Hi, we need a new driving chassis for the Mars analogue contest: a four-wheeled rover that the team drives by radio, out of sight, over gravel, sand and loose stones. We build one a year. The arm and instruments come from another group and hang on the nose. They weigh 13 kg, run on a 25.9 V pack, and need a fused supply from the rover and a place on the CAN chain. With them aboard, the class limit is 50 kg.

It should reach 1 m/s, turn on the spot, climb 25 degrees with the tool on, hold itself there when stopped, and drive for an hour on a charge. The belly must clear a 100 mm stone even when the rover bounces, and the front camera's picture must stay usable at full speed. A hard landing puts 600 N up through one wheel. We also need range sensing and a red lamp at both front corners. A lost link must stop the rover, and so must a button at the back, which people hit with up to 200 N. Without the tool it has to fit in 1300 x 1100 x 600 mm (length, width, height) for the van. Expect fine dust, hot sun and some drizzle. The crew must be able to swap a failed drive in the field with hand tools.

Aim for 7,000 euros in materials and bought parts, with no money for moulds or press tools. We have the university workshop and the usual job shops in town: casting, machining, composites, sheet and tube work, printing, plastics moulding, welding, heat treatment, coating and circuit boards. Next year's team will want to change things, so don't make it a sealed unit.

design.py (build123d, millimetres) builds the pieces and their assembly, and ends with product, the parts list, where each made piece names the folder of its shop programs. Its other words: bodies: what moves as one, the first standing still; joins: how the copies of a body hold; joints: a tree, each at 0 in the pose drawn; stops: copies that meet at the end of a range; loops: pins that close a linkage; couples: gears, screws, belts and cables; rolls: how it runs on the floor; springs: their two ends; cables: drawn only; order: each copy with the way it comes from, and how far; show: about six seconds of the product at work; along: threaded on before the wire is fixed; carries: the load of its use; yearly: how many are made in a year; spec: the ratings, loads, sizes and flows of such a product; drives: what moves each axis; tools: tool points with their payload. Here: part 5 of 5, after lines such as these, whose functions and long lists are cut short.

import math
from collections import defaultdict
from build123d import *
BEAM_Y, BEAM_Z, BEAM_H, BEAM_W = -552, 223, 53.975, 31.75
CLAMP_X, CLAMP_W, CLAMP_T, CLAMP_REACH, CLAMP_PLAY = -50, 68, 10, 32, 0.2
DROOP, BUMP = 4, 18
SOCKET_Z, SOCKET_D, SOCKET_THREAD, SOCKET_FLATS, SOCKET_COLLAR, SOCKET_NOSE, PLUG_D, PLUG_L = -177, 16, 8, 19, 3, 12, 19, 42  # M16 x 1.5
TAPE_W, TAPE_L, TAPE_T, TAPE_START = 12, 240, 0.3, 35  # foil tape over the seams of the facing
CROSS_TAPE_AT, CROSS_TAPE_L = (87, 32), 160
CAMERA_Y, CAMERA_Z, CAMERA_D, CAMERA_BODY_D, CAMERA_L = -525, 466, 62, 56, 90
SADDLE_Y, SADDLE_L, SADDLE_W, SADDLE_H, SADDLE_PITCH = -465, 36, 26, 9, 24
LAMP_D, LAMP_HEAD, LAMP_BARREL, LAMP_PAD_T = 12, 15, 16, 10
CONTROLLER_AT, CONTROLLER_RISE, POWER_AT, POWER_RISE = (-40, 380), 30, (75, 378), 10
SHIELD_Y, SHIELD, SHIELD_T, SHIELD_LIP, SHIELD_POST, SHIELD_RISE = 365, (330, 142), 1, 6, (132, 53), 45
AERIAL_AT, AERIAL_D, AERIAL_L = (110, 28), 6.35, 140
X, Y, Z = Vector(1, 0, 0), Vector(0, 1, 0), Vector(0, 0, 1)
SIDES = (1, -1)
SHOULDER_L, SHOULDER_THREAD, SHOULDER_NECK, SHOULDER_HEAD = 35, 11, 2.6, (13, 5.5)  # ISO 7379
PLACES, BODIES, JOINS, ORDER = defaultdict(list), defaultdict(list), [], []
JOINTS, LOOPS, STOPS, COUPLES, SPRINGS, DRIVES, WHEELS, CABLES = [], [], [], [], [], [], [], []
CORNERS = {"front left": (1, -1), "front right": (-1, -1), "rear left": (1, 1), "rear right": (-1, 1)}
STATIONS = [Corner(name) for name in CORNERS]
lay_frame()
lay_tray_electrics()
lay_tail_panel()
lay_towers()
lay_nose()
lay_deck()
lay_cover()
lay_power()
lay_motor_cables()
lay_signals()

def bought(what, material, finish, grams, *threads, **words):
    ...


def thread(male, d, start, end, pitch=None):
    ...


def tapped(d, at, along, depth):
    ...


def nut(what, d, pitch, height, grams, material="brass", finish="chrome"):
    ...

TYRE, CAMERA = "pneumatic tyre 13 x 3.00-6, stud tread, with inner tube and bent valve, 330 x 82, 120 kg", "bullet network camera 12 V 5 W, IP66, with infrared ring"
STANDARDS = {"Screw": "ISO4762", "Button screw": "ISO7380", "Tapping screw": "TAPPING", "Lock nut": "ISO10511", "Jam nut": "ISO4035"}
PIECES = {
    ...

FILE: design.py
    "Charge socket": bought("circular connector M12 A, 4 pins, panel, front mount, 250 V, 4 A", "brass", "chrome", 21, thread(True, SOCKET_D, Z * 0, -Z * 15, 1.5)),
    "Socket nut": nut("lock nut M16 x 1.5, 19 across flats", SOCKET_D, 1.5, 3, 2.8),
    "Stub aerial": bought("5 GHz stub aerial on a two-screw foot, with low-loss lead", "abs", "black plastic", 6),
    "Aerial": bought("5 GHz whip aerial on an SMA bulkhead", "abs", "black plastic", 18, thread(True, AERIAL_D, -Z * 10, Z * 0, 0.7)),
    "Aerial nut": nut("SMA nut 1/4-36", AERIAL_D, 0.7, 2, 0.4),
    "Fan": bought("axial fan 60 x 60 x 25, 12 V 2 W, 38 m3/h, closed corners", "pbt", "black plastic", 64),
    "Camera": bought(CAMERA, "aluminium", "aluminium", 260,
                     *[tapped(5, (0, -CAMERA_BODY_D / 2, SADDLE_Y + way * SADDLE_PITCH / 2 - CAMERA_Y), Y, 11) for way in SIDES]),
    "Camera face": bought(CAMERA, "glass", "black plastic", 15),
    "Camera emitters": bought(CAMERA, "acrylic", "light grey plastic", 3),
    "Sonar": bought("ultrasonic range sensor HC-SR04, 5 V 15 mA", "FR4", "dark grey plastic", 9),
    "Lamp": bought("red LED pilot lamp 12 mm, 5 V 20 mA", "pc", "#b03040 plastic", 6, thread(True, LAMP_D, Z * 0, -Z * LAMP_BARREL, 1)),
    "Panel nut": nut("panel nut M12 x 1, 15 across flats", LAMP_D, 1, 3, 2),
    "Cord": bought("braided cord 6 mm, 1.3 m", "cord", "#dcd8d0 fabric", 24, flexible=True),
    **{name: bought(f"self-adhesive aluminium foil tape {TAPE_W} x {length}", "aluminium foil", "chrome", length / 480, flexible=True)
       for name, length in (("Seam tape", TAPE_L), ("Cross tape", CROSS_TAPE_L))},
    "Shoulder screw": bought("shoulder screw 8 x 35, M6, 12.9", "alloy steel 12.9", "blackened steel", 21, thread(True, 6, -Z * SHOULDER_NECK, -Z * SHOULDER_THREAD)),
    "Washer": {"bought": "ISO7089 M6"},
    "Large washer": bought("large washer ISO7093 M6, 18 x 1.6", "steel", "zinc steel", 2.8),
    "Insert M3": {"bought": "INSERT M3x5"},
    **{f"Standoff M3x{rise}": bought(f"hexagon standoff M3 x {rise}, female-female, 5.5 across flats, brass", "brass", "brass", 0.19 * rise,
                                    tapped(3, Z * 0, Z, 5), tapped(3, Z * rise, -Z, 5)) for rise in (POWER_RISE, CONTROLLER_RISE, SHIELD_RISE)},
    **{name: bought(f"dome-head blind rivet 4.8 x {length}", "aluminium", "aluminium", 1.2, set=True)
       for name, length in (("Tray rivet", 10), ("Cradle rivet", 8), ("Bearer rivet", 8), ("Bearer end rivet", 10))},
    **{name: {"bought": f"{STANDARDS[kind]} {size}"} for name in PLACES for kind, _, size in [name.rpartition(" ")] if kind in STANDARDS},
    "Screw M5x40": {"bought": "ISO4762 M5x40", "finish": "zinc steel"},
    "Button screw M6x40": {"bought": "ISO7380 M6x40", "finish": "zinc steel"},
}


def arms(*lifts):
    return {f"{name} lower arm": lift for name, lift in zip(CORNERS, lifts)}


product = {
    "name": "Four-wheeled Mars analogue rover",
    "yearly": 1,
    "pieces": PIECES,
    "bodies": dict(BODIES),
    "joins": JOINS,
    "joints": JOINTS,
    "stops": STOPS,
    "loops": LOOPS,
    "couples": COUPLES,
    "springs": SPRINGS,
    "drives": DRIVES,
    "rolls": {"along": [0, -1, 0], "wheels": WHEELS},
    # The pack's keyed plug feeds the fuse block: 80 A to the main switch, which isolates the whole rover, and 5 A to the charge socket.
    # Drive rail, 25.9 V 48 A peak: main switch, contactor, bus block, 10 mm2; a 20 A fuse and a 2.5 mm2 pair to each driver, which measures
    # its phases and holds them to 12 A, or 25 N m. A fifth way and the free end of the CAN chain are for a tool.
    # Above 31.3 V the power board switches the dump resistor on to this rail, and burns up to 208 W of braking that the pack doesn't take.
    # The fan holds its heat sink to 0.3 K/W. At 120 C the cut-out on the sink, in series with the stop button, drops the relay and so this rail.
    # Each driver feeds its motor, Hall sensors, thermistor, encoder (5 V) and brake (24 V 0.3 A) through one hybrid cable of 8 mm.
    # Logic rail, 25.9 V 4 A: main switch, 10 A fuse, power board. It gives 12 V 3 A to computer (and through it the camera), radio
    # and fan, and 5 V 1 A to the controller board, which feeds both sonars and both lamps and commands the drivers over a CAN chain.
    # Armed rail, 25.9 V 2 A: from the logic rail through a self-holding relay and the stop button. It alone feeds the contactor's coil, the
    # precharge resistor and, by the chain's fourth core, the brakes and the gate drivers, so a turning motor can't hold its brake open.
    # The stop button, or a heartbeat that the controller withholds (a lost link, a hang), drops the relay; only the start button picks it up.
    "cables": CABLES,
    # Board plugs, ring lugs and cable ties are not drawn: each cable ends at its stud or at the mouth of its socket
    # Screws in tapped metal and the spindle nuts take medium threadlocker; all other nuts on screws lock themselves.
    "order": ORDER,
    "tools": [{"on": "Tool clamp-1", "at": [CLAMP_X, BEAM_Y, BEAM_Z], "payload_kg": 13}],  # an estimate
    "carries": [{"on": ["Front beam-1"], "newtons": 130}],
    "show": [{"move": {"roll": 500}, "seconds": 1.5},
             {"move": {"roll": 750, **arms(BUMP, 0, 0, 0)}, "seconds": 0.8},
             {"move": {"roll": 1000, **arms(0, BUMP, 0, 0)}, "seconds": 0.8},
             {"move": {"roll": 1500, **arms(0, 0, BUMP, 0)}, "seconds": 1.2},
             {"move": {"roll": 1750, **arms(0, 0, 0, BUMP)}, "seconds": 0.8},
             {"move": {"roll": 2000, **arms(0, 0, 0, 0)}, "seconds": 0.9}],
    "spec": {"grams": 37000,
             "size": [982, 1157, 497], "volts": 25.9,
             "loads": [{"on": "Tyre-1", "newtons": 600, "way": [0, 0, 1]}, {"joint": "front left wheel", "newton_metres": 25},
                       {"on": "Stop button-1", "newtons": 200, "way": [0, -1, 0]}]},
}
